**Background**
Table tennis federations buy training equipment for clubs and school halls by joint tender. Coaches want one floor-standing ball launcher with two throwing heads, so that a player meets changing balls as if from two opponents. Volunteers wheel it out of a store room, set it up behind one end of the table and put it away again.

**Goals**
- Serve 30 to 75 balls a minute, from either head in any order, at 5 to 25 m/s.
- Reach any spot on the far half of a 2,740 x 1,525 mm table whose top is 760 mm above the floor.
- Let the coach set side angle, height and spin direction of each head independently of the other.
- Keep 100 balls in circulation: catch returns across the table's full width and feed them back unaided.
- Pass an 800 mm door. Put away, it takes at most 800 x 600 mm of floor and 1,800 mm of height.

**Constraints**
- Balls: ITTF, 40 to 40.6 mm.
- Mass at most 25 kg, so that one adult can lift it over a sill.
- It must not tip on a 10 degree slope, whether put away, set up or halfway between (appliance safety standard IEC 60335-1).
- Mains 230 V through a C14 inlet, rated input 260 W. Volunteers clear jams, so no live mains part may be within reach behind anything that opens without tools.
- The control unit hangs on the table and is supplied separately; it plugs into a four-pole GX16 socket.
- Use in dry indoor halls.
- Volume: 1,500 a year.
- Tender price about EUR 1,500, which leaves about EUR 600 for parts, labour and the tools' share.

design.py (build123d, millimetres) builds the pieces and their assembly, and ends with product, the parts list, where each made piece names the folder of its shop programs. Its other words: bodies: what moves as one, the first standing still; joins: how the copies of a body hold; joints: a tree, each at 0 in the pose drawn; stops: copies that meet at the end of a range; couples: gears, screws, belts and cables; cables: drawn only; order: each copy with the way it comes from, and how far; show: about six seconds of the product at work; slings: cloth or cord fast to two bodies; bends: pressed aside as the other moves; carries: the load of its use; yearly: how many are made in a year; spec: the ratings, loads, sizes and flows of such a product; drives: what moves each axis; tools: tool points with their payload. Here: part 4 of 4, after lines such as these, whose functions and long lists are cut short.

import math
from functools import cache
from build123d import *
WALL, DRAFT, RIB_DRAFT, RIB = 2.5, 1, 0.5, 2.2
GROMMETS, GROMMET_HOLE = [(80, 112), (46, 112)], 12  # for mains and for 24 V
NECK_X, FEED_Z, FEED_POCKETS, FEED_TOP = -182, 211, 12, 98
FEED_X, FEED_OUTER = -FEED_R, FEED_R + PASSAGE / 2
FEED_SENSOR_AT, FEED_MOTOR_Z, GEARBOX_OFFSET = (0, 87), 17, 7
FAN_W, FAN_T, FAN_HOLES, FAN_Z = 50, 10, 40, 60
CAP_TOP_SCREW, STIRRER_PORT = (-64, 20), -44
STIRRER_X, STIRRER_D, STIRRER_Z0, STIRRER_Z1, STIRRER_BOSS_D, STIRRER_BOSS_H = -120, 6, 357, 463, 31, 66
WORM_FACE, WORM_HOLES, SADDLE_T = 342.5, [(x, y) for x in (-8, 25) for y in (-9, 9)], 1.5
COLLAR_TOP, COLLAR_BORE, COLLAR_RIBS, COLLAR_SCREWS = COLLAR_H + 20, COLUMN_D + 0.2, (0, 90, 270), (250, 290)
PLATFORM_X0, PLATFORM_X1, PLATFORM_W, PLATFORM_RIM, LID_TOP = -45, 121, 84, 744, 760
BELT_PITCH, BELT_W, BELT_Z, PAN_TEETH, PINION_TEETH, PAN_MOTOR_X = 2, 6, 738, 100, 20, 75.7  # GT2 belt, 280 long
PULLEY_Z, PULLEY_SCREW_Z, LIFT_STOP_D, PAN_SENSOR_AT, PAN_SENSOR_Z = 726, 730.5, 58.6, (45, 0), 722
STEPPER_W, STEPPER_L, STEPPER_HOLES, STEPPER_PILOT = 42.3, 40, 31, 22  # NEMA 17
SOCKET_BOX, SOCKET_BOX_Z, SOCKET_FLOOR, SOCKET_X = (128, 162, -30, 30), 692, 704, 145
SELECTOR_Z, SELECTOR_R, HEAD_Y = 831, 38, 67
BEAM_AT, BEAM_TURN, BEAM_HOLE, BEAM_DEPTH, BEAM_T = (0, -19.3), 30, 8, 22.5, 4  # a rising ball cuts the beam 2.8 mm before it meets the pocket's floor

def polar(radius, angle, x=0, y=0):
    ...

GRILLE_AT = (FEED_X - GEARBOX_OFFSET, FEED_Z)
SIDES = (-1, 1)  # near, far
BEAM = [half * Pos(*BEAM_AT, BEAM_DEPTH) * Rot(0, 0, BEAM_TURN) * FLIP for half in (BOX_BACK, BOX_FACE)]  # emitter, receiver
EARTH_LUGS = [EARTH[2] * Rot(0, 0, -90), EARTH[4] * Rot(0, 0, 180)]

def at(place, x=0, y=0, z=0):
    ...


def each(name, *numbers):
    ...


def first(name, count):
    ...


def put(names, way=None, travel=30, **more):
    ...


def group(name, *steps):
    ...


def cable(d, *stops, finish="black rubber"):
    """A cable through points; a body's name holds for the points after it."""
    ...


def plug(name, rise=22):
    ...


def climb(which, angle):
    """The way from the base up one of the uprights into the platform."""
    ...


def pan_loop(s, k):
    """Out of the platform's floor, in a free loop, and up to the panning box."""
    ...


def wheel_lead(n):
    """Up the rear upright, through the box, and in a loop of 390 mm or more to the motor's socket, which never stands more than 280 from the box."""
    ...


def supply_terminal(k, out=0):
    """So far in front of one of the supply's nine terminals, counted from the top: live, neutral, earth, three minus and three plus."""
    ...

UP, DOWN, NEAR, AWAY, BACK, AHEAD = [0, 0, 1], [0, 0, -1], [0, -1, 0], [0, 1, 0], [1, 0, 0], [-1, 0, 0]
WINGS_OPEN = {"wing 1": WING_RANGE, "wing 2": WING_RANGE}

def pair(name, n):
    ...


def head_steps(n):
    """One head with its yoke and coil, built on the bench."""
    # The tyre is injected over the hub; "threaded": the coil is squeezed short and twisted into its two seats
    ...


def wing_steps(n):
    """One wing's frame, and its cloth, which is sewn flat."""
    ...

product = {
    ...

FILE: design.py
    # Mains: 230 V from the C14 inlet, through its 3.15 A fuse and two-pole switch (which stops everything), to the supply. Earth: inlet to the welded stud, and from a second nut on it to the supply.
    # 24 V, 14.6 A from the supply to the main board, J1 (XT30, 15 A); the loads take 9.3 A at their ratings and 12.1 A at most. 5 V, 0.5 A from U2 for the controller, the sensors and the control box.
    # Wheel motors, 1.8 A each at the rating; their drivers limit them to 2.5 A (peak torque at up to half speed) and stop them if stalled or hot: 3 A fuses F1 to F4,
    # 3 A plugs J2 to J5 (24 V, 0 V, speed, direction, speed pulse), five-core leads up the rear upright to the motors' sockets. All else, 2.1 A, is behind the 3 A fuse F5.
    # Pan and selector steppers, 1.2 A a phase and 0.3 A each from the rail: drivers A1 and A2 (DRV8825, 1.5 A), plugs J6 and J7, four-core leads up the front upright.
    # Each has its own enable: the pan holds all the time; the selector is powered only while it turns, which keeps its ABS wall cool, and rests on its detent torque between balls.
    # Feed motor, 1 A stalled, reversing: U3, plug J8. Stirrer, 0.3 A: Q1, plug J9. Fan, 0.08 A: straight from 24 V, plug J10.
    # Feed index and pan home sensors: J11 and J12; selector home sensor and ball beam: J13, by one lead that loops on from that sensor's plug. Control box: serial line at J14, up to the GX16 socket; the motors stop if it falls silent.
    # No lead fits a plug that would harm it: J2 to J7 and J9 are JST XH (5, 4 and 2 ways), J8 is JST VH, and J10 to J14 are JST PH (2, 3 and 4 ways).
    # The leads come crimped; they go down the uprights before their housings are pushed on at the board. The plugs at their upper ends pass every port and slot.
    "cables": [
        cable(6, (116, 0, 139), (102, 0, 136), (84, 3, 122), (GROMMETS[0][0], 18, GROMMETS[0][1] - 1.5), (GROMMETS[0][0], 35, GROMMETS[0][1] - 1.5), (98, 47, 122), (128, 47, 160), (133, 47, 232), supply_terminal(0.5, 24), supply_terminal(0.5)),
        cable(2.5, (116, 0, 113.5), (109, 4, 116), (100, 15, 117), at(EARTH_LUGS[0], 15, 0, 1.7), at(EARTH_LUGS[0], 10, 0, 1.7), finish="green rubber"),
        cable(2.5, at(EARTH_LUGS[1], 10, 0, 1.7), (80, 15, 131), (78, 15, 121), (GROMMETS[0][0], 22, GROMMETS[0][1] + 3), (GROMMETS[0][0], 35, GROMMETS[0][1] + 3), (95, 47, 126), (123, 47, 162), (126, 47, 226),
              supply_terminal(2, 20), supply_terminal(2), finish="green rubber"),
        cable(6, supply_terminal(5.5), supply_terminal(5.7, 14), (115, 47, 185), (104, 49, 148), (62, 50, 126), (GROMMETS[1][0], 35, GROMMETS[1][1]), (GROMMETS[1][0], 18, GROMMETS[1][1]), (50, -6, 135), (56, -16, 180), (54, -18, 255),
              *plug("supply")[::-1], finish="red rubber"),
        cable(3.5, *plug("feed"), (30, -40, 207), (-20, -56, 211), (-58, -60, 211), (-70, -76, 211), (-80, -81, 211), (-86, -76, 211)),
        cable(3, *plug("stirrer"), (40, -28, 230), (40, -31, 294), (0, -38, 304), (-14, -35, 308), (-23, -22, 311), (-32, -15, 307), (-38, -10, 306), (STIRRER_PORT + 1, -4, 309), (STIRRER_PORT - 1, 4, 322),
              (STIRRER_X + 70, 8, WORM_FACE - 12.5)),
        cable(2.5, *plug("feed index"), (44, -30, 240), (43, -34, 296), (-13, -43, 301), (-39, -27, 311), (-49, -6, 308), (-62, 10, 303), (-82, 11, 286), (-96, 11, 280), (-112, 11, 279), (-119, 11, 287), (-115, 12, 297),
              (FEED_X - 7, 11, FEED_Z + FEED_SENSOR_AT[1])),
        cable(2.5, *plug("fan"), (90, -25, 200), (128, -32, 215), "door", (122, -50, 222), (40, -56, 230), (-50, -63, 230), (-66, -68, 222), (GRILLE_AT[0] + FAN_W / 2, -90, FEED_Z)),
        cable(3.5, *plug("pan"), *climb("front", 0), (90, 16, 716), (108, 10, 738), (108, 0, 754), (108, 0, 772), (PAN_MOTOR_X + 26, 0, LID_TOP + STEPPER_L - 5)),
        cable(3.5, *plug("control"), *climb("front", 72), (88, 20, 714), (108, 18, 738), (122, 6, 750), (138, 0, 742), (SOCKET_X, 0, SOCKET_FLOOR + WALL + 12)),
        cable(2.5, *plug("pan home"), *climb("front", 144), (62, 8, 718), (48, 21, 722), (36, 26, 721), (29, 21, 720), (28, 11, 721), (30, 5, 722), (33, 2, 723), (PAN_SENSOR_AT[0] - 7, 0, PAN_SENSOR_Z + 2)),
        cable(3.5, *plug("selector"), *climb("front", 216), *pan_loop(-1, 2), (-32, -53, 738), "pan", (-47, -36, 763), (-48, -12, 764), (-43, -2, 770), (-43, -2, 780), (-44, 0, 796), (-60, 12, 806), (-75, 18.6, SELECTOR_Z - 18.6)),

        cable(3, *plug("selector sensors"), *climb("front", 288), *pan_loop(-1, 3), (-30, -57, 736), "pan", (-50, -38, 760), (-51, -10, 762), (-43, 2, 769), (-43, 2, 780), (-44, 28, 800), (-45, 34, 840), (-44, 18, 860),
              (-34, 15, 863), (-18, 16, 864), (-13, 7, 864)),
        cable(2, "pan", (-13, 7, 864), (-16, 15, 860), (-27, 12, 851), (-31, -11, 836), (-24, -18, 830), at(BEAM[1], BEAM_HOLE + 7, 0, BEAM_T / 2)),
        cable(2, "pan", (-13, 7, 864), (-12, 16, 868), (-7, 18, 879), (8, 16, 880), (23, 12, 868), (25, 10, 842), (23, 17, 829), at(BEAM[0], BEAM_HOLE + 7, 0, BEAM_T / 2)),
        *[wheel_lead(n) for n in range(4)],
    ],
    "order": [
        group("frame", put("Frame band-1"), put("Frame plate-1", DOWN, 240), put("Earth stud-1", NEAR), put(first("Standoff", 4), AWAY, 15), put(first("Plate cable bush", 2), NEAR, 12),
              put(["Front cable bush-1", "Rear cable bush-1"], DOWN, 12), put("Column-1", UP), put(first("Column foot screw", 4), DOWN, 15)),
        put("Chassis-1"),
        *[put([f"Castor stem-{n}", f"Castor hood-{n}", f"Castor wheels-{n}"], DOWN, 20) for n in range(1, 5)],
        put("@frame", UP), put(first("Chassis screw", 6), UP, 15), put("Catch post-1", NEAR, 70), put("Post screw-1", AWAY),
        *[put(c, NEAR) for c in ("Earth lock washer-1", "Earth lug-1", "Earth nut-1", "Earth lug-2", "Earth lock washer-2", "Earth nut-2")],
        put("Power supply-1", AWAY), put(first("Supply screw", 4), NEAR), put("Mains inlet-1", BACK, 40), put(first("Inlet screw", 2), BACK), put("Mains cover-1", NEAR, 60), put(first("Mains cover screw", 2), NEAR, 55),
        put("Main board-1", NEAR, 60), put(first("Board screw", 4), NEAR),
        put("Feed channel-1", NEAR, 70), put(first("Channel screw", 4), NEAR), put("Sensor-1", NEAR, 50), put("Sensor screw-1", NEAR),
        group("delivery wheel", put("Feed hub-1"), put("Delivery wheel-1", NEAR), put(first("Delivery wheel screw", 3), NEAR)),
        group("feed drive", put("Feed guard-1"), put(["Feed motor-1", "Feed motor shaft-1"], NEAR), put(first("Feed motor screw", 3), AWAY), put("@delivery wheel", AWAY), put("Feed hub screw-1", DOWN, 125)),
        put("@feed drive", NEAR, 50), put(first("Guard screw", 4), NEAR, 45),
        group("stirrer drive", put("Stirrer saddle-1"), put(["Stirrer motor-1", "Stirrer motor shaft-1"], DOWN, 45), put(first("Stirrer motor screw", 4), UP), put("Coupling-1", UP), put("Stirrer shaft-1", UP),
              put(first("Coupling screw", 2), BACK, 10)),
        put("@stirrer drive", UP), put(first("Saddle screw", 4), UP), put("Cap-1", UP, 380), put("Cap screw-1", UP, 50), put("Stirrer bush-1", UP, 100), put("Neck-1", UP, 50),
        group("bowl", put("Bowl-1"), put("Bowl rim-1", UP), put("Rim screw-1", NEAR), put("Rim screw-2", AWAY), put("Rim nut-1", AWAY), put("Rim nut-2", NEAR)),
        put("@bowl", UP, 160), put("Neck screw-1", [*polar(1, -60), 0], 10), put("Stirring bar-1", UP), put("Bar screw-1", AWAY, 15),
        put("Collar-1", UP, 70), *[put(f"Collar screw-{n}", [*polar(1, a), 0]) for n, a in enumerate(COLLAR_SCREWS, 1)], put(["Front upright-1", "Rear upright-1"], UP, 60),
        put("Platform-1", UP), put(first("Column head screw", 4), UP, 70), put("Sensor-2", UP, 40), put("Sensor screw-2", UP, 40),
        put(["Bearing outer ring-1", "Bearing inner ring-1"], UP, 60), put(first("Lid dowel", 2), UP, 15),
        group("spindle", put("Pan spindle-1"), put("Box plate-1", DOWN, 75), put(first("Flange screw", 4), DOWN, 75)),
        group("pan drive", put("Platform lid-1"), put(["Pan motor-1", "Pan motor shaft-1"], UP), put(first("Pan motor screw", 4), DOWN), put("Pan pinion-1", DOWN), put("Pinion screw-1", BACK, 8),
              put(["Bearing outer ring-2", "Bearing inner ring-2"], UP), put("@spindle", UP, 75), put("Pan pulley-1", DOWN, 60), put("Pulley screw-1", AHEAD, 10), put("Pan belt-1", in_place="wound")),  # slipped over both pulleys while the motor is slack
        put("@pan drive", UP, 70), *[put(each("Lid screw", n, n + 2), path=[[0, 0, -70], [0, s * 80, 0]]) for n, s in zip((1, 2), SIDES)],
        group("box rear", put("Box rear-1"), put("Beam emitter-1", AHEAD), put("Beam screw-1", AHEAD)),
        group("selector", put("Box front-1"), put(["Selector motor-1", "Selector motor shaft-1"], AHEAD), put(first("Selector motor screw", 4), BACK, 50), put("Sensor-3", BACK), put("Sensor screw-3", BACK),
              put(pair("Ball spring", 2), BACK, 45), put(first("Catch screw", 2), BACK, 45), put("Beam receiver-1", BACK), put("Beam screw-2", BACK), put("Separating wheel-1", BACK, 40),
              put("@box rear", BACK, 40), put(first("Box screw", 2), AHEAD, 75), put("Selector cover-1", AHEAD, 50), put(first("Selector cover screw", 2), AHEAD)),
        put("@selector", UP), put(first("Box plate screw", 4), DOWN, 20),  # four screws free the box, which is opened on the bench
        group("socket box", put("Socket box-1"), put("Control socket-1", UP, 70), put("Socket nut-1", DOWN)), put("@socket box", DOWN), put("Motor cover-1", UP, 50), put(first("Cover screw", 2), UP, 70),
        group("deck", put("Deck-1"), put(first("Trim insert", 2), UP, 10)), put("@deck", UP), put(first("Deck screw", 4), UP),
        *head_steps(1), *head_steps(2), put("@head 1", UP, 20), put("@head 2", UP, 20), put(first("Trim knob", 2), UP, 15),
        put("Far shell-1", AWAY), put(first("Shell screw", 5), AWAY, 45),
        group("door", put("Door-1"), put("Window-1", AWAY), put("Door knob-1", NEAR), put("Knob screw-1", AWAY), put("Door magnet-1", AWAY), put("Fan-1", AWAY, 70), put(first("Fan screw", 4), AWAY, 70),
              *[put([f"Hinge frame leaf-{n}", f"Hinge door leaf-{n}"], BACK) for n in (1, 2)], put(first("Door bolt", 4), BACK), put(first("Door nut", 4), AHEAD, 10)),
        put("@door", NEAR, 60), put(first("Hinge screw", 4), BACK),
        *wing_steps(1), *wing_steps(2),
        group("funnel", put("Funnel-1"), put("Middle sleeve-1", NEAR), put("Middle sleeve-2", AWAY)),
        group("net cloth", put("Back mesh-1"), put([*each("Middle sleeve", 3, 4), "Top sleeve-1"], BACK), put("@wing cloth 1", AHEAD), put("@wing cloth 2", AHEAD)),
        group("net", put("Hub plate-1"), put("Net pin-1", BACK), put(first("Net nut", 2), AHEAD), put(first("Rail", 2), AHEAD), put("Front plate-1", AHEAD), put("Back hoop-1", BACK), put(first("Hoop plug", 2), DOWN, 12),
              put("@funnel", in_place="wound"), put("Drain ring-1", DOWN, 80)),  # "wound": the sleeves are wrapped round the tubes and shut
        put("@net", path=[[0, 0, 31], [-300, 0, 0]]), *[put(f"Net knob-{n}", path=[[13, 0, 0], [0, s * 150, 0]]) for n, s in zip((1, 2), SIDES)],
        put("@wing 1", NEAR, 60), put("@wing 2", AWAY, 60), put(each("Wing pivot", 1, 3), BACK), put(each("Wing pivot", 2, 4), AHEAD),
        *[put(f"{name}-{n}", path=[[10.3, 0, 0], [0, s * 150, -60]]) for name in ("Wing knob washer", "Wing knob") for n, s in zip((1, 2), SIDES)],
        put("@net cloth", in_place="wound"),
    ],
    "show": [
        {"move": WINGS_OPEN, "seconds": 1.2},
        {"move": {"trim 1": -4, "trim 2": -4, "pitch 1": -20, "pitch 2": 5}, "seconds": 0.8},
        {"move": {"roll 1": -45, "roll 2": -15}, "seconds": 0.5},
        *[{"move": {"pan": pan, "select": turn, "feed": 30 * k, "stir": 150 * k, **{f"throw {n}": 1080 * k for n in range(1, 5)}}, "seconds": 0.9} for k, (pan, turn) in enumerate(((15, 90), (-15, -90), (8, 90), (0, -90)), 1)],
    ],
}
